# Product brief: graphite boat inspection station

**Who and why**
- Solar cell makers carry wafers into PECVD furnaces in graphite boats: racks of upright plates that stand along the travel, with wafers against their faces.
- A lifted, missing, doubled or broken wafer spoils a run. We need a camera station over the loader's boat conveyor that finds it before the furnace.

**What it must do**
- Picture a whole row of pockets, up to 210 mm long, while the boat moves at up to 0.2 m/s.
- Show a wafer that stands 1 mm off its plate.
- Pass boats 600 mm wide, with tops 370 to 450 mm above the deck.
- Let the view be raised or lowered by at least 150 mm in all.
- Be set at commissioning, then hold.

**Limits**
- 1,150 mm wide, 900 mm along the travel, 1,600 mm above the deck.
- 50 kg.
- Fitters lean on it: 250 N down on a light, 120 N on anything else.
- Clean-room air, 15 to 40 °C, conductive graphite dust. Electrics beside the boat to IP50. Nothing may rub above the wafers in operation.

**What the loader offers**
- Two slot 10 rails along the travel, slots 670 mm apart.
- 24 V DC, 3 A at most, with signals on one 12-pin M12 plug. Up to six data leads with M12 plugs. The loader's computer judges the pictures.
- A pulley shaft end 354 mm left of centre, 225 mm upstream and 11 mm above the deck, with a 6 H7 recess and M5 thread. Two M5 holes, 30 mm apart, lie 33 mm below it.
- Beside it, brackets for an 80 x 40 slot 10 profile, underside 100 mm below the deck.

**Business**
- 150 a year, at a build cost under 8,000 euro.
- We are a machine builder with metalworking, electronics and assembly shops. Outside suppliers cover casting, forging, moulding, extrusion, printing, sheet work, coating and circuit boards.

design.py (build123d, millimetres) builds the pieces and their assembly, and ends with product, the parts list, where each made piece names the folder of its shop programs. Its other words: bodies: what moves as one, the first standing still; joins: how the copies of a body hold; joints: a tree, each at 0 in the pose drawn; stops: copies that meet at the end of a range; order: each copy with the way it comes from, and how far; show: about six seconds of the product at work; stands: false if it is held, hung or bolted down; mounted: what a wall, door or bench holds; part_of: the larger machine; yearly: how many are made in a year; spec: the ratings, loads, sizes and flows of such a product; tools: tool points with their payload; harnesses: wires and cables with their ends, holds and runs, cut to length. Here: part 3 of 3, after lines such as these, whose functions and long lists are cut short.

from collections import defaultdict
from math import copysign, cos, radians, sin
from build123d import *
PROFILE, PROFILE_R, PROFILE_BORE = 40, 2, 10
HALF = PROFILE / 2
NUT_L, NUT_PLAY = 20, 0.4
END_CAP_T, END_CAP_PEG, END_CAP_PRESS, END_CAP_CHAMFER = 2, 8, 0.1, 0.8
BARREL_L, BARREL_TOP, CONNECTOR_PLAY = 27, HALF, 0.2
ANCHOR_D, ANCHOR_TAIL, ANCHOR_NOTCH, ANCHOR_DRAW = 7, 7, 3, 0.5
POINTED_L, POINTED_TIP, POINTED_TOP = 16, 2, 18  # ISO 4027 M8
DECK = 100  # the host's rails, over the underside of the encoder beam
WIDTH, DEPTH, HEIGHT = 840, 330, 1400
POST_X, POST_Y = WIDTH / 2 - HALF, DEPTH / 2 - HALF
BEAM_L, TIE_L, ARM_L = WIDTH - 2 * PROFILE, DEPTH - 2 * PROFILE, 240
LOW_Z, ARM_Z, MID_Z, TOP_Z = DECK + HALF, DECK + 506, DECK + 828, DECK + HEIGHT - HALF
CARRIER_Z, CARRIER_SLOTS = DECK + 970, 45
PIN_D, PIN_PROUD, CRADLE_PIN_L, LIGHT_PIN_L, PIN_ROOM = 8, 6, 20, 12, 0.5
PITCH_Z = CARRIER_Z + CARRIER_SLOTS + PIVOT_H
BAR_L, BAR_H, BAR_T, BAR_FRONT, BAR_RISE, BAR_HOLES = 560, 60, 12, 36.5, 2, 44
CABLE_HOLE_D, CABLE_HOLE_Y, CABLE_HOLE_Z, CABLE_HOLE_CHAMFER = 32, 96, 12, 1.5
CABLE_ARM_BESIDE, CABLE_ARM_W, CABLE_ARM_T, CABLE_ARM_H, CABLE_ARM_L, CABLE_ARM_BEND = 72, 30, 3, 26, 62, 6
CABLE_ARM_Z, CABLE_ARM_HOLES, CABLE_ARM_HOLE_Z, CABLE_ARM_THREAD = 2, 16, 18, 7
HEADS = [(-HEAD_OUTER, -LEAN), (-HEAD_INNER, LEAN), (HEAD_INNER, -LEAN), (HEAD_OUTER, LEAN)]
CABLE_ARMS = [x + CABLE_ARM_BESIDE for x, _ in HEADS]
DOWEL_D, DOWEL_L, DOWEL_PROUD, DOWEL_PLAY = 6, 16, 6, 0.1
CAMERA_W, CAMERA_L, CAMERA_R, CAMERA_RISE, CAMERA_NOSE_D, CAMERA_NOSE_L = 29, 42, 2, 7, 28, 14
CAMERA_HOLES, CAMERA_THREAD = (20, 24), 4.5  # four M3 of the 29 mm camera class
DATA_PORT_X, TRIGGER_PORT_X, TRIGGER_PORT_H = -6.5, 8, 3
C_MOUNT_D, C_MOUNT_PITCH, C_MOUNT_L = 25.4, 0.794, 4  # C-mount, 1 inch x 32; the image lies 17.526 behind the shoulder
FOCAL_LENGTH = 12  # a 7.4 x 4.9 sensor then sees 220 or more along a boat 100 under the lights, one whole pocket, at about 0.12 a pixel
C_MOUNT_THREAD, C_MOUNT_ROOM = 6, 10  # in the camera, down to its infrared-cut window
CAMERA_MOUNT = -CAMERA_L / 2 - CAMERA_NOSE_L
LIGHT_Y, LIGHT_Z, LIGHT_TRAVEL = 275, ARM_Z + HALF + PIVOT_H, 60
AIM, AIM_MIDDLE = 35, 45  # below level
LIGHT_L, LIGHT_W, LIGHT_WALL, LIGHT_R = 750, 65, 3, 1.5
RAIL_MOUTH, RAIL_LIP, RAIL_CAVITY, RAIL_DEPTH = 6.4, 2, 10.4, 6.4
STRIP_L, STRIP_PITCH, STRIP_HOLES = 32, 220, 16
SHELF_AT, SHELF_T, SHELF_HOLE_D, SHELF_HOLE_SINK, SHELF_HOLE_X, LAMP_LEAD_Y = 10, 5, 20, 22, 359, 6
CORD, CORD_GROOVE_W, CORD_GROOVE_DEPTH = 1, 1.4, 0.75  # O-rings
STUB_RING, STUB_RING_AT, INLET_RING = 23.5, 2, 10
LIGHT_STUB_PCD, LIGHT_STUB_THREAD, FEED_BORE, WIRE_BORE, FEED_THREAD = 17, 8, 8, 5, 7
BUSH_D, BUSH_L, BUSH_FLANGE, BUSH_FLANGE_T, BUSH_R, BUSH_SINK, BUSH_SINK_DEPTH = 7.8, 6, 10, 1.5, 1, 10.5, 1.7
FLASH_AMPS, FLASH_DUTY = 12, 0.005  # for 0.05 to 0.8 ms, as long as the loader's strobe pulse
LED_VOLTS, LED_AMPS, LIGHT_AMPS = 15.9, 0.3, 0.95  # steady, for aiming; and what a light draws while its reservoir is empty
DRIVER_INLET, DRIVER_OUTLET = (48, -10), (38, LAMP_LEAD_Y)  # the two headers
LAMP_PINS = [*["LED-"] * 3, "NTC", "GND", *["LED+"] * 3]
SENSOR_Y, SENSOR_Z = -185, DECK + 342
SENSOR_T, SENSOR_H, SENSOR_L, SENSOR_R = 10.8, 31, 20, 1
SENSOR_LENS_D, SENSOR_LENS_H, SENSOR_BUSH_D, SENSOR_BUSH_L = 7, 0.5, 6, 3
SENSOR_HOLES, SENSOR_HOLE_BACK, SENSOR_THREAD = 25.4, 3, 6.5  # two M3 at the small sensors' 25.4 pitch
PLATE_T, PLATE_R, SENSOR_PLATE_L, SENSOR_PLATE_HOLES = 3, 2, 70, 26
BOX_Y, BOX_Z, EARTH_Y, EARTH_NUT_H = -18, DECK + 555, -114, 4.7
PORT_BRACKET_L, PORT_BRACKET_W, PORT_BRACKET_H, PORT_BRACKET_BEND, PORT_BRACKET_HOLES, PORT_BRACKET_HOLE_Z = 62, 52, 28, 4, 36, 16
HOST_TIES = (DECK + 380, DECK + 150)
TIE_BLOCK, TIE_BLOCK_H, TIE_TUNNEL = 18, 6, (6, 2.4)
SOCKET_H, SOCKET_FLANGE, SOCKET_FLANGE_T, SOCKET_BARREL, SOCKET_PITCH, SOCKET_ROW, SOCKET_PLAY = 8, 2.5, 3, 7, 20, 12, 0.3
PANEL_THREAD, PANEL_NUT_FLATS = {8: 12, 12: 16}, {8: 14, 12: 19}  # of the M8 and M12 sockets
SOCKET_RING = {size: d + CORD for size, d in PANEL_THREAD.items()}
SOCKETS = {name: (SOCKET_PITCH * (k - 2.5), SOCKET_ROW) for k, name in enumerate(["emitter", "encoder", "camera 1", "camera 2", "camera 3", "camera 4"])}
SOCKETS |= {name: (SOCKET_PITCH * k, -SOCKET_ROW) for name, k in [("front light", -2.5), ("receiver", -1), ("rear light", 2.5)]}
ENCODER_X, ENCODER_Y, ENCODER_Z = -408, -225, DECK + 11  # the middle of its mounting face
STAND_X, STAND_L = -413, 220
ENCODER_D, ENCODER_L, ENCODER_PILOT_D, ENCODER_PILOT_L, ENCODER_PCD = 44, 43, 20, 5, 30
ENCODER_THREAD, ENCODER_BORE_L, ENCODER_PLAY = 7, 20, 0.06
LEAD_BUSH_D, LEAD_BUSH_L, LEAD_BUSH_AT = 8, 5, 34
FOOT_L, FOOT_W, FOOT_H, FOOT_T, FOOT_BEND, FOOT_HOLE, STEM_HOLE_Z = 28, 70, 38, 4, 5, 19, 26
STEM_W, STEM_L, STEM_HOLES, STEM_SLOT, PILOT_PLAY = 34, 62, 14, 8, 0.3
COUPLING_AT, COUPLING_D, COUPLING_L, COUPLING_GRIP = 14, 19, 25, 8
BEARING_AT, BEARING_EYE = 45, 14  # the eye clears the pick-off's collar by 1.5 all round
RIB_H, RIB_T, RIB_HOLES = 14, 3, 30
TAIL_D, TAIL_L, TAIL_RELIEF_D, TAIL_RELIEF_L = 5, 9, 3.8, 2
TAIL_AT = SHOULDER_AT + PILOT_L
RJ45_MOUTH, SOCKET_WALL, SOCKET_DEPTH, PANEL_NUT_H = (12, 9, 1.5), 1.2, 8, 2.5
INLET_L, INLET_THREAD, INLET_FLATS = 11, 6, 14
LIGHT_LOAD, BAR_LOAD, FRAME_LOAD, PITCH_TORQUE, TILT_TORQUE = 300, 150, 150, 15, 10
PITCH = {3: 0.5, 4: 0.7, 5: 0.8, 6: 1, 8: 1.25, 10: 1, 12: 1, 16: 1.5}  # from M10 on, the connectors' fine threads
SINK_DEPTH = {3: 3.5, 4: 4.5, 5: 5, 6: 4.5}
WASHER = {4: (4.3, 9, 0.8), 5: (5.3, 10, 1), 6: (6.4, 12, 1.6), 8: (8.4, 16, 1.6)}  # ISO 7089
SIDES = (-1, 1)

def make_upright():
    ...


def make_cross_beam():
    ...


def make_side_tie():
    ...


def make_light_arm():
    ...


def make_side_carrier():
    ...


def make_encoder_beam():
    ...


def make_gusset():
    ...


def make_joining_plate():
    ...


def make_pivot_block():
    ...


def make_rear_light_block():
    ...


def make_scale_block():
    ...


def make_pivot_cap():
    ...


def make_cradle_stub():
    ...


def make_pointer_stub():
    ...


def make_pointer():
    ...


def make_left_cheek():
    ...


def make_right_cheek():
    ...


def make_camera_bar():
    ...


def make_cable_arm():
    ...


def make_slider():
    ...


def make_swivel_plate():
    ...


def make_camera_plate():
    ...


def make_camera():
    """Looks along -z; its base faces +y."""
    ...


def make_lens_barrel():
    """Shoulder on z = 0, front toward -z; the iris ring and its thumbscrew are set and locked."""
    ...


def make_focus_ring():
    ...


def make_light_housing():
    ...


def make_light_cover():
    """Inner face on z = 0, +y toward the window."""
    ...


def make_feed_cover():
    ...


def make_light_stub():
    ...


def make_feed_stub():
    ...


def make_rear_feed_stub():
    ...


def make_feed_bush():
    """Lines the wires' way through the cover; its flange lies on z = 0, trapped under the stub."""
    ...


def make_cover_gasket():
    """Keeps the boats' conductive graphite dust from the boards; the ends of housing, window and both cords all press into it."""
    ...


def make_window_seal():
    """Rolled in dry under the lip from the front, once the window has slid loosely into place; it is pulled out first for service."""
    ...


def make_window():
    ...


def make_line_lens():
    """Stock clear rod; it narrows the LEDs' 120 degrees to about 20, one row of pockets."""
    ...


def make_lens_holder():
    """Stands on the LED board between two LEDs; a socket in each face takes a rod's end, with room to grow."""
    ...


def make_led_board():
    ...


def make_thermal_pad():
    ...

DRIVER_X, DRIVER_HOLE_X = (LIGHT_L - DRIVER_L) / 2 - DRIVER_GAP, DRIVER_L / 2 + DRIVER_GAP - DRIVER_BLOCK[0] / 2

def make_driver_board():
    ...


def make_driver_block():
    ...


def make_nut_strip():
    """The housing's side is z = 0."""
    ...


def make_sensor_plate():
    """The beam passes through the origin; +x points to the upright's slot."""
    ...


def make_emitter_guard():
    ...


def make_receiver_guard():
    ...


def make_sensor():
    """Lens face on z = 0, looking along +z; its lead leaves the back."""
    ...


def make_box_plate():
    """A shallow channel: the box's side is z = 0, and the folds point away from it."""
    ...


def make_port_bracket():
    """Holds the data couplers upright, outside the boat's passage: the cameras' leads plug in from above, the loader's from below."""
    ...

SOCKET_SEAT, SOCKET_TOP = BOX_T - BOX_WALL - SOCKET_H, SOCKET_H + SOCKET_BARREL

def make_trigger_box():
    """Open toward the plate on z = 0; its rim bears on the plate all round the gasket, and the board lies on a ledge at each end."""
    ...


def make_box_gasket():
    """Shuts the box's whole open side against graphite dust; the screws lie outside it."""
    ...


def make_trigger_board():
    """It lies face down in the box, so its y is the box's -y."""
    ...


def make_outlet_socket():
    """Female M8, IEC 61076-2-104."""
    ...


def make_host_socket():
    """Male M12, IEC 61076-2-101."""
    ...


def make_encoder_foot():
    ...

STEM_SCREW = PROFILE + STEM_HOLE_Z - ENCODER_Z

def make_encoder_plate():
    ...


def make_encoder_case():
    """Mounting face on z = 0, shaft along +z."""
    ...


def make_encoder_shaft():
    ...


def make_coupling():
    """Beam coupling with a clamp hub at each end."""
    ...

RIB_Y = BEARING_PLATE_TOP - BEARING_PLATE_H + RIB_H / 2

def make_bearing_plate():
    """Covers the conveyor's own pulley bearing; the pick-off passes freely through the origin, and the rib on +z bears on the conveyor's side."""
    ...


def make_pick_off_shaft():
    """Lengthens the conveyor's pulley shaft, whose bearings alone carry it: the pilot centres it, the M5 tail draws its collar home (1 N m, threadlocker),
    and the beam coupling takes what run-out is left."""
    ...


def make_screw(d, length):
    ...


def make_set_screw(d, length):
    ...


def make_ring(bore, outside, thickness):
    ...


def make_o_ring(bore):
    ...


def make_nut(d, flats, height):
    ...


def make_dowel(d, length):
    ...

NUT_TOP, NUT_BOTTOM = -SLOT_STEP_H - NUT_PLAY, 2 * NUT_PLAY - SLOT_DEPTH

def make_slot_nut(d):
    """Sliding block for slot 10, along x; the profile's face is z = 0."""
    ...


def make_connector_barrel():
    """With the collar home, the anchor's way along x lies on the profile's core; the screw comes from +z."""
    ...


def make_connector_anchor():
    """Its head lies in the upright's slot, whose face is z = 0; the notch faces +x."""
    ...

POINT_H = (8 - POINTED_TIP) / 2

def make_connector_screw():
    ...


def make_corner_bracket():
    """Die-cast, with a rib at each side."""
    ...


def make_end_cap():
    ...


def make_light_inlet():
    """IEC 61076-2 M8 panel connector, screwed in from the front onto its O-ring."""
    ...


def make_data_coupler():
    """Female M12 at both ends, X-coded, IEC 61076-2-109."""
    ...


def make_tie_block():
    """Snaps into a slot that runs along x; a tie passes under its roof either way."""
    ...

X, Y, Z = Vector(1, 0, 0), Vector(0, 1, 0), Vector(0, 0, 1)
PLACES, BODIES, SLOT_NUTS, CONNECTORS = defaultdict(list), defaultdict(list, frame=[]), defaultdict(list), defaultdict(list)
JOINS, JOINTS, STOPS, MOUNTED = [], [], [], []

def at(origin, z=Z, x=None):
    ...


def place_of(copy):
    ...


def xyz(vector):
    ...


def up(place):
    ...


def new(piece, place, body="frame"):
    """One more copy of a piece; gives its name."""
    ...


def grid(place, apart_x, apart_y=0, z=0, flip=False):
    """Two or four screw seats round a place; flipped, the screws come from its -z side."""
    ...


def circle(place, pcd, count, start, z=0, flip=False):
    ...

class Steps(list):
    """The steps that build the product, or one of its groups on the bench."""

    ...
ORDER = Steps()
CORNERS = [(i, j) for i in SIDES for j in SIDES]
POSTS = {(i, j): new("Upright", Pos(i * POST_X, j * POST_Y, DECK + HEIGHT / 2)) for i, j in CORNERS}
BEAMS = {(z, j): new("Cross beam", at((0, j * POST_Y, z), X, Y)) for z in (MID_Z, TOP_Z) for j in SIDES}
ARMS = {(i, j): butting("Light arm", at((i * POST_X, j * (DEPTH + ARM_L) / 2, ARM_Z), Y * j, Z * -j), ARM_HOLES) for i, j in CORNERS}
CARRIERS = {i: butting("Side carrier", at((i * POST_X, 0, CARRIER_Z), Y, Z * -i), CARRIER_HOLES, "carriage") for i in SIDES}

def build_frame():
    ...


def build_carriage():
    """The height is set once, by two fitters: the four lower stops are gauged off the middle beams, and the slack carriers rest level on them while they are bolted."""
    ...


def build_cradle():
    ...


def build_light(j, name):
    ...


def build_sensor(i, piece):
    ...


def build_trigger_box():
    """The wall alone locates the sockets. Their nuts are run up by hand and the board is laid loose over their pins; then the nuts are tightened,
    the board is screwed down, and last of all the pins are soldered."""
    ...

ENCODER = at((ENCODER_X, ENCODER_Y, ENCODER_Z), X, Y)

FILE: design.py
def build_encoder_stand():
    """The pick-off and its plate go onto the conveyor first; then the stand slides its coupling over the nose, wherever along x that has come to lie."""
    steps, turns = Steps(), "encoder shaft"
    beam, seat = new("Encoder beam", at((STAND_X, ENCODER_Y, HALF), X, Y)), ENCODER * Pos(0, 0, BEARING_AT)
    steps.profile(beam, STAND_L, Z)
    steps.put("Encoder foot", Pos(ENCODER_X, ENCODER_Y, PROFILE))
    steps.bolts(5, 12, FOOT_T, [(beam, spot) for spot in grid(Pos(ENCODER_X - FOOT_HOLE, ENCODER_Y, PROFILE), 0, PROFILE)])
    steps.put("Encoder plate", ENCODER)
    steps.screws(4, 8, grid(ENCODER * Pos(0, STEM_SCREW), STEM_HOLES, z=PLATE_T), washers=True)
    _, shaft = steps.fit([new("Encoder case", ENCODER), new("Encoder shaft", ENCODER, turns)], -X)
    steps.screws(3, 8, circle(ENCODER, ENCODER_PCD, 3, 90, PLATE_T))
    coupling = steps.put("Coupling", ENCODER * Pos(0, 0, COUPLING_AT + COUPLING_L / 2), turns)
    pick_off = ORDER.put("Pick off shaft", seat, turns, -X)
    ORDER.put("Bearing plate", seat, way=-X)
    ORDER.fit([new("Conveyor screw", spot) for spot in grid(seat * Pos(0, RIB_Y), RIB_HOLES, z=SINK_DEPTH[5], flip=True)], travel=25)
    ORDER.group("encoder stand", steps, -X, 30)
    JOINS.extend([[coupling, shaft, "clamp"], [coupling, pick_off, "clamp"]])
    JOINTS.append({"name": "encoder", "type": "hinge", "on": "frame", "moves": turns, "at": xyz(ENCODER.position), "axis": xyz(X)})
    MOUNTED.append(beam)  # the host's own brackets hold it by its slots


def tie(host, point, normal, along, bundle, body="frame"):
    """Snaps a tie mount into the profile's slot; gives the hold for a bundle of that diameter."""
    block = ORDER.put("Tie block", at(point, normal, up(place_of(host))), body, travel=30)
    JOINS.append([block, host, "snap"])
    return {"tie": block, "at": xyz(Vector(point) + normal * (TIE_BLOCK_H + bundle / 2)), "along": xyz(along)}


def cap_uprights():
    caps = ORDER.fit([new("End cap", place_of(post) * Pos(0, 0, HEIGHT / 2)) for post in POSTS.values()])
    JOINS.extend([cap, post, "press"] for cap, post in zip(caps, POSTS.values()))


build_frame()
build_carriage()
build_cradle()
build_trigger_box()
build_light(-1, "front light")
build_light(1, "rear light")
build_sensor(-1, "Emitter")
build_sensor(1, "Receiver")
build_encoder_stand()
cap_uprights()

# ---------------------------------------------------------------- wiring
# Supply: 24 V DC, 2.5 A, from the loader's cabinet at the trigger box's 12-pin M12 socket; 4 A fuse on the trigger board, then four branches with resettable fuses.
# Cameras 1 to 4: 0.13 A each (one 1.1 A branch) and their trigger from the trigger board, by "Cameras"; Cat6 to the M12 couplers beside the box.
# The loader's four data leads come up the outside of the rear right upright, tied to its two spare mounts, and screw into the couplers from below.
# Lights: 0.95 A each at most (a 1.5 A branch each) and their strobe, by "Front light" or "Rear light" and its "inlet" to the driver board.
# On each driver board a 2 A fuse guards the inlet, and a breaker shuts the reservoir's charging off if it stays over 0.47 A, as on a short in a can or the lamp lead.
# LED boards: flashes of 12 A at 18 to 19 V from the driver's reservoir, or a steady 0.3 A, by the "lamp lead", which also brings back the thermistor of the 85 C cut-out.
# Emitter (0.02 A), receiver (0.02 A, PNP) and encoder (0.04 A, tracks A and B): one 0.2 A branch, each by its own lead to the trigger board.
# The encoder's lead is screened; its plug's shell earths the screen on the box.
# Earth: the loader's lead goes between the two washers on the earth screw, for the box and the screens; all is at 24 V, so the anodised frame has no protective earth.
DATA_D, SIGNAL_D, SCREENED_D, LIGHT_LEAD_D = 4.5, 3.9, 4.4, 4.3
CAMERA_TAIL, TAIL_WAY = 245, [(-35, 6, 4), (-80, 30, 25), (-110, -20, 45)]  # free length and way from each cable arm's tie to its camera
BOX_TAILS = [(130, 270), (115, 250), (125, 235), (110, 210)]  # free lengths to each camera's coupler and its socket on the box
HEIGHT_LOOP, PITCH_LOOP = 470, 335  # free lengths of the bundle, for the cradle's two settings
CARRIER_TIE_Y, BUNDLE_TIE_Z, FAN_OUT = -55, BOX_Z + 160, 20
LIGHT_LEADS, LIGHT_LOOP, INLET_LEAD, LAMP_LEAD = {-1: 145, 1: 180}, 360, 75, 62  # free lengths: box to the upright's tie, on to the light, and inside it
LIGHT_TIE_Z, LIGHT_LOOP_WAY = ARM_Z - HALF, [(25, 55, -70), (60, 120, 0)]  # the loop hangs from the tie, outside the arm
CORNER_LEAD, EMITTER_LEADS, ENCODER_LEADS, RECEIVER_LEADS = 210, (190, 165), (210, 205), (205, 112)  # round a gusset; at the box's end and at the sensor's
BEAM_TIES, LANE = 250, SCREENED_D / 2
EMITTER_LOOP, ENCODER_LOOP = (-430, -135, SENSOR_Z + 40), (-440, -140, DECK + 50)  # where their leads' slack hangs
HIGH_TIE_Z, LOW_TIE_Z, FOOT_TIE_Z, RECEIVER_TIE_Z = MID_Z - 120, SENSOR_Z + 110, DECK + 170, SENSOR_Z + 70
SAG = 0.5  # slack between two ties


def beside(hold, *shift):
    return xyz(Vector(hold["at"]) + Vector(*shift))


def end(copy, by, point, out=Z, row=X, **more):
    """A plug or lead on a copy; point, out and row are in the piece's own coordinates."""
    place = place_of(copy)
    way = lambda v: xyz((place * Pos(v)).position - place.position)
    return {"on": copy, "by": by, "at": xyz((place * Pos(point)).position), "out": way(out), "row": way(row), **more}


def box_plug(socket, **more):
    """All nine are straight, so no lead's way depends on its socket's key."""
    return end(f"Socket M8-{list(SOCKETS).index(socket) + 1}", "M8 4", (0, 0, SOCKET_TOP), keyed=f"sleeve marked {socket}", **more)


def signal_cable(start, finish, cores, size=0.14, kind="cable"):
    return {"kind": f"{len(cores)}x{size} {kind}", "from": start, "to": finish, "cores": cores}


def supply(amps, minus="3"):
    return [["+24V", "1", "1", "brown", amps], ["GND", "3", minus, "blue", amps]]


def camera_harness():
    """One bundle from the box, which drops two tails at each cable arm; the data plugs' 45 degree boots lift the stiff Cat6 over the bar."""
    bundle = lambda cameras: 1.2 * (cameras * (DATA_D ** 2 + SIGNAL_D ** 2)) ** 0.5
    holds = {f"arm {n}": {"tie": f"Cable arm-{n}", "at": xyz((x, CABLE_HOLE_Y, PITCH_Z + CABLE_ARM_Z + CABLE_ARM_T + bundle(n) / 2)), "along": xyz(X)}
             for n, x in enumerate(CABLE_ARMS, 1)}
    holds["carrier"] = tie(CARRIERS[1], (WIDTH / 2, CARRIER_TIE_Y, CARRIER_Z + CARRIER_SLOTS / 2), X, -Z, bundle(len(HEADS)), "carriage")
    holds["upright"] = tie(POSTS[1, 1], (WIDTH / 2, POST_Y, BUNDLE_TIE_Z), X, -Z, bundle(len(HEADS)))
    holds["fan"] = {"at": beside(holds["upright"], 0, 0, -FAN_OUT), "along": xyz(-Z)}
    ends, cables = {}, []
    through_cheek = [beside(holds["arm 4"], 150, -15, 5), *[beside(holds["arm 4"], x) for x in (60, 35, 15)]]
    runs = [{"via": ["fan", FAN_OUT, "upright", HEIGHT_LOOP, beside(holds["upright"], 0, -10, 130), beside(holds["carrier"], 0, 10, -130), "carrier",
                     PITCH_LOOP, beside(holds["carrier"], 0, 45, 65), *through_cheek, "arm 4"], "cover": "braid"},
            *[[f"arm {n + 1}", CABLE_ARMS[n] - CABLE_ARMS[n - 1] + SAG, f"arm {n}"] for n in range(1, len(HEADS))]]
    for n, (coupler, box) in enumerate(BOX_TAILS, 1):
        camera, arm, marked = f"Camera-{n}", f"arm {n}", f"sleeve marked camera {n}"
        ends[f"coupler {n}"] = end(f"Data coupler-{n}", "M12 8", (0, 0, SOCKET_TOP), keyed=marked)
        ends[f"box {n}"] = box_plug(f"camera {n}")
        ends[f"data {n}"] = end(camera, "RJ45", (DATA_PORT_X, 0, CAMERA_L / 2), exit=xyz((Y + up(place_of(camera))).normalized()), keyed=marked)
        ends[f"trigger {n}"] = end(camera, "M8 6", (TRIGGER_PORT_X, 0, CAMERA_L / 2 + TRIGGER_PORT_H), exit=xyz(Y), keyed=marked)
        loop = [beside(holds[arm], *shift) for shift in TAIL_WAY]
        runs += [[arm, CAMERA_TAIL, *loop, f"{port} {n}"] for port in ("data", "trigger")]
        runs += [["fan", coupler, f"coupler {n}"], ["fan", box, beside(holds["fan"], 22, -12, -50), f"box {n}"]]
        cables += [{"kind": "Cat6", "d": DATA_D, "from": f"coupler {n}", "to": f"data {n}"},
                   signal_cable(f"box {n}", f"trigger {n}", [*supply(0.13, minus="6"), ["TRIGGER", "4", "2", "black", 0.01], ["TRIGGER_RETURN", "2", "3", "white", 0.01]])]
    return {"name": "Cameras", "ends": ends, "holds": holds, "runs": runs, "cables": cables}


def light_harness(n, j, name):
    """Tied to the upright, with a hanging loop for slide and tilt; the straight plug lies on the tilt axis, so the inlet's key may stand at any angle."""
    hold = tie(POSTS[1, j], (WIDTH / 2, j * POST_Y, LIGHT_TIE_Z), X, -Z, LIGHT_LEAD_D)
    return {"name": name.capitalize(), "ends": {"box": box_plug(name), "light": end(f"Light inlet-{n}", "M8 4", (0, 0, INLET_L))}, "holds": {"upright": hold},
            "runs": [["box", LIGHT_LEADS[j], "upright", LIGHT_LOOP, *[beside(hold, x, j * y, z) for x, y, z in LIGHT_LOOP_WAY], "light"]],
            "cables": [signal_cable("box", "light", [*supply(LIGHT_AMPS), ["STROBE", "4", "4", "black", 0.01]], 0.25)]}


def inner_harnesses(n, name):
    """The connector's leads come through the hollow stub; the lamp lead passes the shelf, with enough slack to plug it in before the feed end goes home."""
    inside = lambda *spot: xyz((place_of(f"Light housing-{n}") * Pos(*spot)).position)
    colours = {"LED-": "black", "NTC": "yellow", "GND": "blue", "LED+": "red"}
    share = round(FLASH_AMPS * FLASH_DUTY ** 0.5 / LAMP_PINS.count("LED+"), 2)  # of each wire, as the steady current that heats it alike
    return [{"name": f"{name.capitalize()} inlet", "after": f"Light inlet-{n}",
             "ends": {"inlet": end(f"Light inlet-{n}", "lead", (0, 0, -INLET_THREAD), -Z, pitch=1.5),
                      "driver": {"board": f"Driver board-{n}", "ref": "J1", "fitted_in_place": True}},
             "runs": [["inlet", INLET_LEAD, inside(LIGHT_L / 2, 0, 0), inside(DRIVER_X + DRIVER_INLET[0] + 8, -7, 0), "driver"]],
             "wires": [["+24V", "inlet.1", "driver.1", "AWG24 brown", LIGHT_AMPS], ["GND", "inlet.3", "driver.2", "AWG24 blue", LIGHT_AMPS],
                       ["STROBE", "inlet.4", "driver.3", "AWG24 black", 0.01]]},
            {"name": f"{name.capitalize()} lamp lead", "after": f"LED board-{n}",
             "ends": {"leds": {"board": f"LED board-{n}", "ref": "J1"}, "driver": {"board": f"Driver board-{n}", "ref": "J2"}},
             "runs": [["leds", LAMP_LEAD, inside(SHELF_HOLE_X, LAMP_LEAD_Y, SHELF_AT), inside(SHELF_HOLE_X - 4, LAMP_LEAD_Y, 0), "driver"]],
             "wires": [[net, f"leds.{pin}", f"driver.{pin}", f"AWG26 silicone {colours[net]}", share if "LED" in net else 0.01] for pin, net in enumerate(LAMP_PINS, 1)]}]


def round_upright(i):
    """Where a sensor's lead passes the outer corner of its upright."""
    return [i * WIDTH / 2, SENSOR_Y + 5, SENSOR_Z + 5]


def left_harnesses():
    """The emitter's and the encoder's leads run side by side up the front left upright and behind the front middle beam; their plugs are wired on in place."""
    back, post, beam = -TIE_L / 2, POSTS[-1, -1], BEAMS[MID_Z, -1]
    foot = tie(post, (-POST_X, back, FOOT_TIE_Z), Y, Z, SCREENED_D)
    way = {"right": (tie(POSTS[1, -1], (POST_X, back, HIGH_TIE_Z), Y, Z, SCREENED_D), X),
           **{f"beam {2 - k}": (tie(beam, (BEAM_TIES * k, back, MID_Z), Y, -X, SCREENED_D), Z) for k in (1, 0, -1)},
           "left": (tie(post, (-POST_X, back, HIGH_TIE_Z), Y, -Z, SCREENED_D), -X), "low": (tie(post, (-POST_X, back, LOW_TIE_Z), Y, -Z, SCREENED_D), -X)}
    lane = lambda side: {name: {**hold, "at": beside(hold, outward * LANE * side)} for name, (hold, outward) in way.items()}
    corner = lambda side: CORNER_LEAD + round(side * LANE * radians(90))
    across = lambda side: ["right", corner(side), "beam 1", BEAM_TIES + SAG, "beam 2", BEAM_TIES + SAG, "beam 3", corner(side), "left", HIGH_TIE_Z - LOW_TIE_Z + SAG, "low"]
    return [{"name": "Emitter", "holds": lane(1),
             "ends": {"box": box_plug("emitter", fitted_in_place=True), "emitter": end("Emitter-1", "lead", (0, 0, -SENSOR_L - SENSOR_BUSH_L), -Z)},
             "runs": [["box", EMITTER_LEADS[0], *across(1), EMITTER_LEADS[1], beside(way["low"][0], -5, 0, -30), xyz(EMITTER_LOOP), round_upright(-1), "emitter"]],
             "cables": [signal_cable("box", "emitter", supply(0.02))]},
            {"name": "Encoder", "holds": {**lane(-1), "foot": foot},
             "ends": {"box": box_plug("encoder", fitted_in_place=True), "encoder": end("Encoder case-1", "lead", (ENCODER_D / 2 + LEAD_BUSH_L, 0, -LEAD_BUSH_AT), X, Y)},
             "runs": [["box", ENCODER_LEADS[0], *across(-1), LOW_TIE_Z - FOOT_TIE_Z + SAG, "foot", ENCODER_LEADS[1], xyz(ENCODER_LOOP), "encoder"]],
             "cables": [signal_cable("box", "encoder", [*supply(0.04), ["TRACK_A", "4", "4", "black", 0.01], ["TRACK_B", "2", "2", "white", 0.01]], kind="screened cable")]}]


def receiver_harness():
    return {"name": "Receiver", "holds": {"upright": tie(POSTS[1, -1], (WIDTH / 2, -POST_Y, RECEIVER_TIE_Z), X, Z, SIGNAL_D)},
            "ends": {"receiver": end("Receiver-1", "lead", (0, 0, -SENSOR_L - SENSOR_BUSH_L), -Z), "box": box_plug("receiver", fitted_in_place=True)},
            "runs": [["box", RECEIVER_LEADS[0], "upright", RECEIVER_LEADS[1], round_upright(1), "receiver"]],
            "cables": [signal_cable("box", "receiver", [*supply(0.02), ["BOAT", "4", "4", "black", 0.01]])]}


HARNESSES = [camera_harness(), light_harness(1, -1, "front light"), light_harness(2, 1, "rear light"), *left_harnesses(), receiver_harness(),
             *inner_harnesses(1, "front light"), *inner_harnesses(2, "rear light")]
for height in HOST_TIES:
    tie(POSTS[1, 1], (WIDTH / 2, POST_Y, height), X, Z, DATA_D)


def copies(piece, shape):
    return [place * shape for place in PLACES[piece]]


if __name__ == "__main__":
    assembly = Compound(children=[
        *copies("Upright", make_upright()),  # Upright
        *copies("Cross beam", make_cross_beam()),  # Cross beam
        *copies("Side tie", make_side_tie()),  # Side tie
        *copies("Light arm", make_light_arm()),  # Light arm
        *copies("Gusset", make_gusset()),  # Gusset
        *copies("End cap", make_end_cap()),  # End cap
        *copies("Connector barrel", make_connector_barrel()),  # Connector barrel
        *copies("Connector anchor", make_connector_anchor()),  # Connector anchor
        *copies("Connector screw", make_connector_screw()),  # Connector screw
        *copies("Side carrier", make_side_carrier()),  # Side carrier
        *copies("Joining plate", make_joining_plate()),  # Joining plate
        *copies("Corner bracket", make_corner_bracket()),  # Corner bracket
        *copies("Scale block", make_scale_block()),  # Scale block
        *copies("Cradle block", make_pivot_block()),  # Cradle block
        *copies("Light block", make_pivot_block()),  # Light block
        *copies("Rear light block", make_rear_light_block()),  # Rear light block
        *copies("Light scale block", make_scale_block()),  # Light scale block
        *copies("Light pointer", make_pointer()),  # Light pointer
        *copies("Pivot cap", make_pivot_cap()),  # Pivot cap
        *copies("Stop pin", make_dowel(PIN_D, LIGHT_PIN_L)),  # Stop pin
        *copies("Cradle stop pin", make_dowel(PIN_D, CRADLE_PIN_L)),  # Cradle stop pin
        *copies("Pointer stub", make_pointer_stub()),  # Pointer stub
        *copies("Cradle stub", make_cradle_stub()),  # Cradle stub
        *copies("Pointer", make_pointer()),  # Pointer
        *copies("Left cheek", make_left_cheek()),  # Left cheek
        *copies("Right cheek", make_right_cheek()),  # Right cheek
        *copies("Camera bar", make_camera_bar()),  # Camera bar
        *copies("Slider", make_slider()),  # Slider
        *copies("Pivot dowel", make_dowel(DOWEL_D, DOWEL_L)),  # Pivot dowel
        *copies("Swivel plate", make_swivel_plate()),  # Swivel plate
        *copies("Camera plate", make_camera_plate()),  # Camera plate
        *copies("Camera", make_camera()),  # Camera
        *copies("Lens barrel", make_lens_barrel()),  # Lens barrel
        *copies("Focus ring", make_focus_ring()),  # Focus ring
        *copies("Light housing", make_light_housing()),  # Light housing
        *copies("Light cover", make_light_cover()),  # Light cover

        *copies("Feed cover", make_feed_cover()),  # Feed cover
        *copies("Light stub", make_light_stub()),  # Light stub
        *copies("Feed stub", make_feed_stub()),  # Feed stub
        *copies("Rear feed stub", make_rear_feed_stub()),  # Rear feed stub
        *copies("Stub ring", make_o_ring(STUB_RING)),  # Stub ring
        *copies("Inlet ring", make_o_ring(INLET_RING)),  # Inlet ring
        *copies("Feed bush", make_feed_bush()),  # Feed bush
        *copies("Cover gasket", make_cover_gasket()),  # Cover gasket
        *copies("Window", make_window()),  # Window
        *copies("Window seal", make_window_seal()),  # Window seal
        *copies("Line lens", make_line_lens()),  # Line lens
        *copies("Lens holder", make_lens_holder()),  # Lens holder
        *copies("Thermal pad", make_thermal_pad()),  # Thermal pad
        *copies("LED board", make_led_board()),  # LED board
        *copies("Driver board", make_driver_board()),  # Driver board
        *copies("Driver block", make_driver_block()),  # Driver block
        *copies("Nut strip", make_nut_strip()),  # Nut strip
        *copies("Light inlet", make_light_inlet()),  # Light inlet
        *copies("Cable arm", make_cable_arm()),  # Cable arm
        *copies("Tie block", make_tie_block()),  # Tie block
        *copies("Data coupler", make_data_coupler()),  # Data coupler
        *copies("Sensor plate", make_sensor_plate()),  # Sensor plate
        *copies("Emitter guard", make_emitter_guard()),  # Emitter guard
        *copies("Receiver guard", make_receiver_guard()),  # Receiver guard
        *copies("Emitter", make_sensor()),  # Emitter
        *copies("Receiver", make_sensor()),  # Receiver
        *copies("Box plate", make_box_plate()),  # Box plate
        *copies("Trigger box", make_trigger_box()),  # Trigger box
        *copies("Trigger board", make_trigger_board()),  # Trigger board
        *copies("Box gasket", make_box_gasket()),  # Box gasket
        *copies("Port bracket", make_port_bracket()),  # Port bracket
        *copies("Socket M8", make_outlet_socket()),  # Socket M8
        *copies("Socket M12", make_host_socket()),  # Socket M12
        *copies("Socket ring M8", make_o_ring(SOCKET_RING[8])),  # Socket ring M8
        *copies("Socket ring M12", make_o_ring(SOCKET_RING[12])),  # Socket ring M12
        *copies("Socket nut M8", make_nut(PANEL_THREAD[8], PANEL_NUT_FLATS[8], PANEL_NUT_H)),  # Socket nut M8
        *copies("Socket nut M12", make_nut(PANEL_THREAD[12], PANEL_NUT_FLATS[12], PANEL_NUT_H)),  # Socket nut M12
        *copies("Earth screw", make_screw(5, 16)),  # Earth screw
        *copies("Earth nut", make_nut(5, 8, EARTH_NUT_H)),  # Earth nut
        *copies("Encoder beam", make_encoder_beam()),  # Encoder beam
        *copies("Encoder foot", make_encoder_foot()),  # Encoder foot
        *copies("Encoder plate", make_encoder_plate()),  # Encoder plate
        *copies("Encoder case", make_encoder_case()),  # Encoder case
        *copies("Encoder shaft", make_encoder_shaft()),  # Encoder shaft
        *copies("Coupling", make_coupling()),  # Coupling
        *copies("Pick off shaft", make_pick_off_shaft()),  # Pick off shaft
        *copies("Bearing plate", make_bearing_plate()),  # Bearing plate
        *copies("Conveyor screw", make_screw(5, 10)),  # Conveyor screw
        *copies("Slot nut M8", make_slot_nut(8)),  # Slot nut M8
        *copies("Slot nut M6", make_slot_nut(6)),  # Slot nut M6
        *copies("Slot nut M5", make_slot_nut(5)),  # Slot nut M5
        *copies("Screw M8x20", make_screw(8, 20)),  # Screw M8x20
        *copies("Screw M8x16", make_screw(8, 16)),  # Screw M8x16
        *copies("Screw M6x30", make_screw(6, 30)),  # Screw M6x30
        *copies("Screw M6x25", make_screw(6, 25)),  # Screw M6x25
        *copies("Screw M6x22", make_screw(6, 22)),  # Screw M6x22
        *copies("Screw M6x20", make_screw(6, 20)),  # Screw M6x20
        *copies("Screw M5x12", make_screw(5, 12)),  # Screw M5x12
        *copies("Screw M4x16", make_screw(4, 16)),  # Screw M4x16
        *copies("Screw M4x10", make_screw(4, 10)),  # Screw M4x10
        *copies("Screw M4x8", make_screw(4, 8)),  # Screw M4x8
        *copies("Screw M4x6", make_screw(4, 6)),  # Screw M4x6
        *copies("Screw M3x20", make_screw(3, 20)),  # Screw M3x20
        *copies("Screw M3x16", make_screw(3, 16)),  # Screw M3x16
        *copies("Screw M3x10", make_screw(3, 10)),  # Screw M3x10
        *copies("Screw M3x8", make_screw(3, 8)),  # Screw M3x8
        *copies("Screw M3x6", make_screw(3, 6)),  # Screw M3x6
        *copies("Set screw M8x12", make_set_screw(8, 12)),  # Set screw M8x12
        *copies("Set screw M4x6", make_set_screw(4, 6)),  # Set screw M4x6
        *copies("Washer M8", make_ring(*WASHER[8])),  # Washer M8
        *copies("Washer M6", make_ring(*WASHER[6])),  # Washer M6
        *copies("Washer M5", make_ring(*WASHER[5])),  # Washer M5
        *copies("Washer M4", make_ring(*WASHER[4])),  # Washer M4
    ])

# ---------------------------------------------------------------- product
EXTRUDED, MILLED, SHEET, STAINLESS = "aluminium 6063-T6", "aluminium 6061-T6", "aluminium 5052-H32", "stainless steel 304"
STEEL = "structural steel S355"
GREY, BLACK, RED, BROWN, SLATE, NATURAL = (f"{colour} anodised aluminium" for colour in ("#525456", "#1c1b1e", "#a01c1c", "#8c4a2a", "#7c8490", "#e6e6e8"))
DULL_STEEL, YELLOW, GREY_PAINT, BLACK_PAINT = "#6c6d70 stainless steel", "#c8a428 paint", "#525456 paint", "#1c1b1e paint"


def made(piece, material, finish, folder=None, **more):
    return {piece: {"folder": folder or piece.lower().replace(" ", "_"), "material": material, "finish": finish, **more}}


def thread(d, start, end, male=False, pitch=None):
    return {"male": male, "d": d, "pitch": pitch or PITCH[d], "from": xyz(start), "to": xyz(end)}


def socket(name, size, grams):
    return {"bought": name, "material": "brass C360", "finish": "nickel", "grams": grams, "threads": [thread(PANEL_THREAD[size], (0, 0, SOCKET_H), (0, 0, SOCKET_TOP), True)]}


LENS = f"C-mount lens {FOCAL_LENGTH} mm f/2.8 with locking focus and iris rings"
ROTARY_ENCODER = "incremental rotary encoder 1000 pulses, 24 V 1 W, with lead"
PIECES = {
    **made("Upright", EXTRUDED, GREY), **made("Cross beam", EXTRUDED, GREY), **made("Side tie", EXTRUDED, GREY), **made("Light arm", EXTRUDED, GREY),
    **made("Gusset", EXTRUDED, GREY), **made("Side carrier", EXTRUDED, BLACK), **made("Joining plate", MILLED, BLACK),
    **made("Scale block", MILLED, SLATE), **made("Cradle block", MILLED, GREY, "pivot_block"), **made("Light block", MILLED, NATURAL, "pivot_block"),
    **made("Pivot cap", MILLED, GREY), **made("Pointer stub", STAINLESS, DULL_STEEL), **made("Cradle stub", STAINLESS, DULL_STEEL), **made("Pointer", SHEET, BROWN),
    **made("Left cheek", MILLED, BLACK), **made("Right cheek", MILLED, BLACK), **made("Camera bar", MILLED, GREY), **made("Cable arm", STEEL, GREY_PAINT),
    **made("Slider", MILLED, NATURAL), **made("Swivel plate", MILLED, SLATE), **made("Camera plate", MILLED, SLATE),
    **made("Light housing", EXTRUDED, GREY), **made("Light cover", MILLED, NATURAL), **made("Feed cover", MILLED, NATURAL),
    **made("Light scale block", MILLED, NATURAL, "scale_block"), **made("Light pointer", SHEET, RED, "pointer"),
    **made("Cover gasket", "foam", "grey rubber"), **made("Window seal", "foam", "black rubber"), **made("Lens holder", "PA12", "white plastic"),
    **made("Rear light block", MILLED, NATURAL), **made("Rear feed stub", MILLED, GREY),
    **made("Light stub", MILLED, GREY), **made("Feed stub", MILLED, GREY), **made("Window", "acrylic", "clear"), **made("Line lens", "acrylic", "clear"),
    **made("Thermal pad", "silicone", "grey rubber"),  # ceramic-filled, 1.5 W/m K
    **made("LED board", "FR4", "black plastic"), **made("Driver board", "FR4", "green plastic"),
    **made("Driver block", MILLED, "aluminium"), **made("Sensor plate", STEEL, YELLOW), **made("Emitter guard", MILLED, YELLOW), **made("Receiver guard", MILLED, YELLOW),
    **made("Box plate", STAINLESS, DULL_STEEL), **made("Trigger box", MILLED, GREY), **made("Trigger board", "FR4", "green plastic"),
    **made("Box gasket", "foam", "grey rubber"), **made("Port bracket", STAINLESS, DULL_STEEL),
    **made("Encoder beam", EXTRUDED, GREY), **made("Encoder foot", "mild steel S235", BLACK_PAINT), **made("Encoder plate", STEEL, BLACK_PAINT),
    **made("Bearing plate", MILLED, BLACK),
    **made("Pick off shaft", "stainless steel 303", STAINLESS, threads=[thread(TAIL_D, (0, 0, TAIL_AT + TAIL_RELIEF_L), (0, 0, TAIL_AT + TAIL_L), True)]),
    "Camera": {"bought": "GigE area camera 29 x 29 x 42, 6 megapixels on 7.4 x 4.9, global shutter, C-mount, 24 V 3 W", "material": "aluminium", "finish": "#8aab80 paint", "grams": 90,
               "threads": [thread(C_MOUNT_D, (0, 0, CAMERA_MOUNT), (0, 0, CAMERA_MOUNT + C_MOUNT_THREAD), pitch=C_MOUNT_PITCH),
                           *[thread(3, (i * CAMERA_HOLES[0] / 2, CAMERA_W / 2, j * CAMERA_HOLES[1] / 2),
                                    (i * CAMERA_HOLES[0] / 2, CAMERA_W / 2 - CAMERA_THREAD, j * CAMERA_HOLES[1] / 2)) for i, j in CORNERS]]},
    "Lens barrel": {"bought": LENS, "material": "aluminium", "finish": "#303032 paint", "grams": 52,
                    "threads": [thread(C_MOUNT_D, (0, 0, 0), (0, 0, C_MOUNT_L), True, C_MOUNT_PITCH)]},
    "Focus ring": {"bought": LENS, "material": "aluminium", "finish": "#303032 paint", "grams": 8},
    "Emitter": {"bought": "through-beam photoelectric emitter 24 V 0.5 W, with lead", "material": "PBT-GF30", "finish": "black plastic", "grams": 15},
    "Receiver": {"bought": "through-beam photoelectric receiver PNP 24 V 0.5 W, with lead", "material": "PBT-GF30", "finish": "black plastic", "grams": 15},
    "Encoder case": {"bought": ROTARY_ENCODER, "material": "aluminium", "finish": "#6e5292 paint", "grams": 110,
                     "threads": [thread(3, seat.position, seat.position - Z * ENCODER_THREAD) for seat in circle(Pos(), ENCODER_PCD, 3, 90)]},
    "Encoder shaft": {"bought": ROTARY_ENCODER, "material": STAINLESS, "finish": STAINLESS, "grams": 10},
    "Coupling": {"bought": "beam coupling 19 x 25, bores 6, with clamp hubs", "material": "aluminium", "finish": "brass", "grams": 15},
    "Corner bracket": {"bought": "die-cast corner bracket 40 x 40 for slot 10", "material": "aluminium A380", "finish": GREY_PAINT, "grams": 36},
    "End cap": {"bought": "profile end cap 40 x 40", "material": "PA6", "finish": "#48494b plastic", "grams": 4},
    "Connector barrel": {"bought": "quick connector barrel 11 for slot 10 profile", "material": STAINLESS, "finish": DULL_STEEL, "grams": 9,
                         "threads": [thread(8, (0, 0, BARREL_TOP), (0, 0, ANCHOR_D / 2))]},
    "Connector anchor": {"bought": "quick connector anchor, round head, for slot 10 profile", "material": STAINLESS, "finish": DULL_STEEL, "grams": 21},
    "Connector screw": {"bought": f"cone point set screw M8 x {POINTED_L}", "material": STAINLESS, "finish": DULL_STEEL, "grams": 5,
                        "threads": [thread(8, (0, 0, 0), (0, 0, POINT_H - POINTED_L), True)]},
    "Feed bush": {"bought": f"nylon shoulder bush {WIRE_BORE} x {BUSH_D} x {BUSH_L}", "material": "PA6", "finish": "white plastic", "grams": 0.3},
    "Nut strip": {"bought": "slot nut strip 2 x M4, 32 long, for slot 6", "material": "mild steel S235", "finish": "zinc steel", "grams": 12,
                  "threads": [thread(4, (s * STRIP_HOLES / 2, 0, 0), (s * STRIP_HOLES / 2, 0, NUT_PLAY - RAIL_DEPTH)) for s in SIDES]},
    **{piece: {"bought": f"ORING {bore}x{CORD}", "material": "rubber EPDM"}
       for piece, bore in (("Stub ring", STUB_RING), ("Inlet ring", INLET_RING), ("Socket ring M8", SOCKET_RING[8]), ("Socket ring M12", SOCKET_RING[12]))},
    "Conveyor screw": {"bought": "ISO4762 M5x10", "hosted": True},
    "Light inlet": {"bought": "M8 panel connector, 4 pins, thread M10 x 1, with leads", "material": "brass C360", "finish": "nickel", "grams": 8,
                    "threads": [thread(10, (0, 0, 0), (0, 0, -INLET_THREAD), True)]},
    "Data coupler": socket("M12 bulkhead coupler, X-coded, female to female, Cat6A, screened, IP67", 12, 30),
    "Tie block": {"bought": "snap-in cable tie mount for slot 10", "material": "PA6", "finish": "black plastic", "grams": 2},
    "Stop pin": {"bought": f"ISO2338 {PIN_D}x{LIGHT_PIN_L}"}, "Cradle stop pin": {"bought": f"ISO2338 {PIN_D}x{CRADLE_PIN_L}"},
    "Pivot dowel": {"bought": f"ISO2338 {DOWEL_D}x{DOWEL_L}"},
    "Earth screw": {"bought": "ISO4762 M5x16", "finish": DULL_STEEL}, "Earth nut": {"bought": "ISO4032 M5", "finish": DULL_STEEL},
    "Socket M8": socket("M8 panel socket, female, 4 contacts, rear mounting M12 x 1 with flat, for board mounting, IP67", 8, 10),
    "Socket M12": socket("M12 panel socket, male, 12 pins, rear mounting M16 x 1.5 with flat, for board mounting, IP67", 12, 20),
    **{f"Socket nut M{size}": {"bought": f"panel nut M{d} x {PITCH[d]}", "material": "brass C360", "finish": "nickel", "grams": d / 8,
                               "threads": [thread(d, (0, 0, 0), (0, 0, PANEL_NUT_H))]} for size, d in PANEL_THREAD.items()},
    **{f"Slot nut M{d}": {"bought": f"sliding slot nut M{d} for slot 10", "material": STAINLESS, "finish": DULL_STEEL, "grams": 19,
                          "threads": [thread(d, (0, 0, NUT_TOP), (0, 0, NUT_BOTTOM))]} for d in (5, 6, 8)},
    **{piece: {"bought": f"{standard} {piece.split()[-1]}", "finish": DULL_STEEL} for kind, standard in (("Screw", "ISO4762"), ("Set screw", "ISO4026"), ("Washer", "ISO7089"))
       for piece in PLACES if piece.startswith(kind)},
}

NUMBERS, LIGHTS = range(1, len(HEADS) + 1), ("front light", "rear light")
OVERALL_WIDTH = round(STAND_L / 2 - STAND_X + BEAM_L / 2 + PORT_BRACKET_L)  # from the encoder beam's end to the port bracket's


def heads(axis, values):
    return {f"camera {n} {axis}": value for n, value in zip(NUMBERS, values)}


def lights(slide, tilt):
    return {f"{name} {axis}": value for name in LIGHTS for axis, value in (("slide", slide), ("tilt", tilt))}


product = {
    "name": "Graphite boat inspection station",
    "yearly": 150,
    "part_of": "graphite boat conveyor of a PECVD wafer loader",
    "stands": False,
    "mounted": MOUNTED,
    "pieces": PIECES,
    "bodies": dict(BODIES),
    "joins": JOINS,
    "joints": JOINTS,
    "stops": STOPS,
    "order": ORDER,
    "harnesses": HARNESSES,
    "tools": [{"on": f"Camera plate-{n}", "at": xyz(place_of(f"Lens barrel-{n}").position), "payload_kg": 0.3} for n in NUMBERS],
    "show": [{"move": {"camera height": 90, **heads("tilt", [-lean for _, lean in HEADS]), **lights(50, 35)}, "seconds": 1.2},
             {"move": {"camera pitch": -25, **heads("slide", (-12, -20, 20, 12))}, "seconds": 0.8},
             {"move": {"camera height": -50, "camera pitch": 15, **heads("tilt", [lean / 2 for _, lean in HEADS]), **lights(-45, 15)}, "seconds": 1.4},
             {"move": {"camera height": 0, "camera pitch": 0, **heads("tilt", [0] * 4), **heads("slide", [0] * 4), **lights(0, 0)}, "seconds": 1},
             {"light": True, "move": {f"focus {n}": 45 for n in NUMBERS}, "seconds": 0.6},
             {"light": True, "move": {"encoder": 1080}, "seconds": 1.5, "steady": True}],
    "spec": {"size": [OVERALL_WIDTH, DEPTH + 2 * ARM_L, DECK + HEIGHT + END_CAP_T],
             "grams": 42000,
             "volts": 24, "watts": 60, "range_c": [15, 40],
             "ip": 50,  # of the lights, the trigger box and the ports beside the boat; the cameras, half a metre above it, are IP30
             "rpm": 120,  # of the encoder, an estimate
             "loads": [{"on": "Light housing-1", "newtons": LIGHT_LOAD, "way": xyz(-Z), "at": xyz((0, -LIGHT_Y, LIGHT_Z + LIGHT_W / 2 / cos(radians(AIM))))},
                       {"on": "Camera bar-1", "newtons": BAR_LOAD, "way": xyz(-Z), "at": [0, BAR_FRONT + BAR_T / 2, PITCH_Z + BAR_RISE + BAR_H / 2]},
                       {"on": BEAMS[TOP_Z, -1], "newtons": FRAME_LOAD, "way": xyz(Y), "at": [0, -DEPTH / 2, TOP_Z]},
                       {"joint": "camera pitch", "newton_metres": PITCH_TORQUE}, {"joint": "front light tilt", "newton_metres": TILT_TORQUE}],
             "mates": [["Camera-1", "C-mount"], ["Emitter-1", f"holes {SENSOR_HOLES}"], ["Receiver-1", f"holes {SENSOR_HOLES}"],
                       ["Encoder plate-1", f"PCD {ENCODER_PCD}"], ["Bearing plate-1", f"holes {RIB_HOLES}"], ["Pick off shaft-1", "M5"],
                       *[[nut, "M8"] for nut in SLOT_NUTS[None]]]},
}
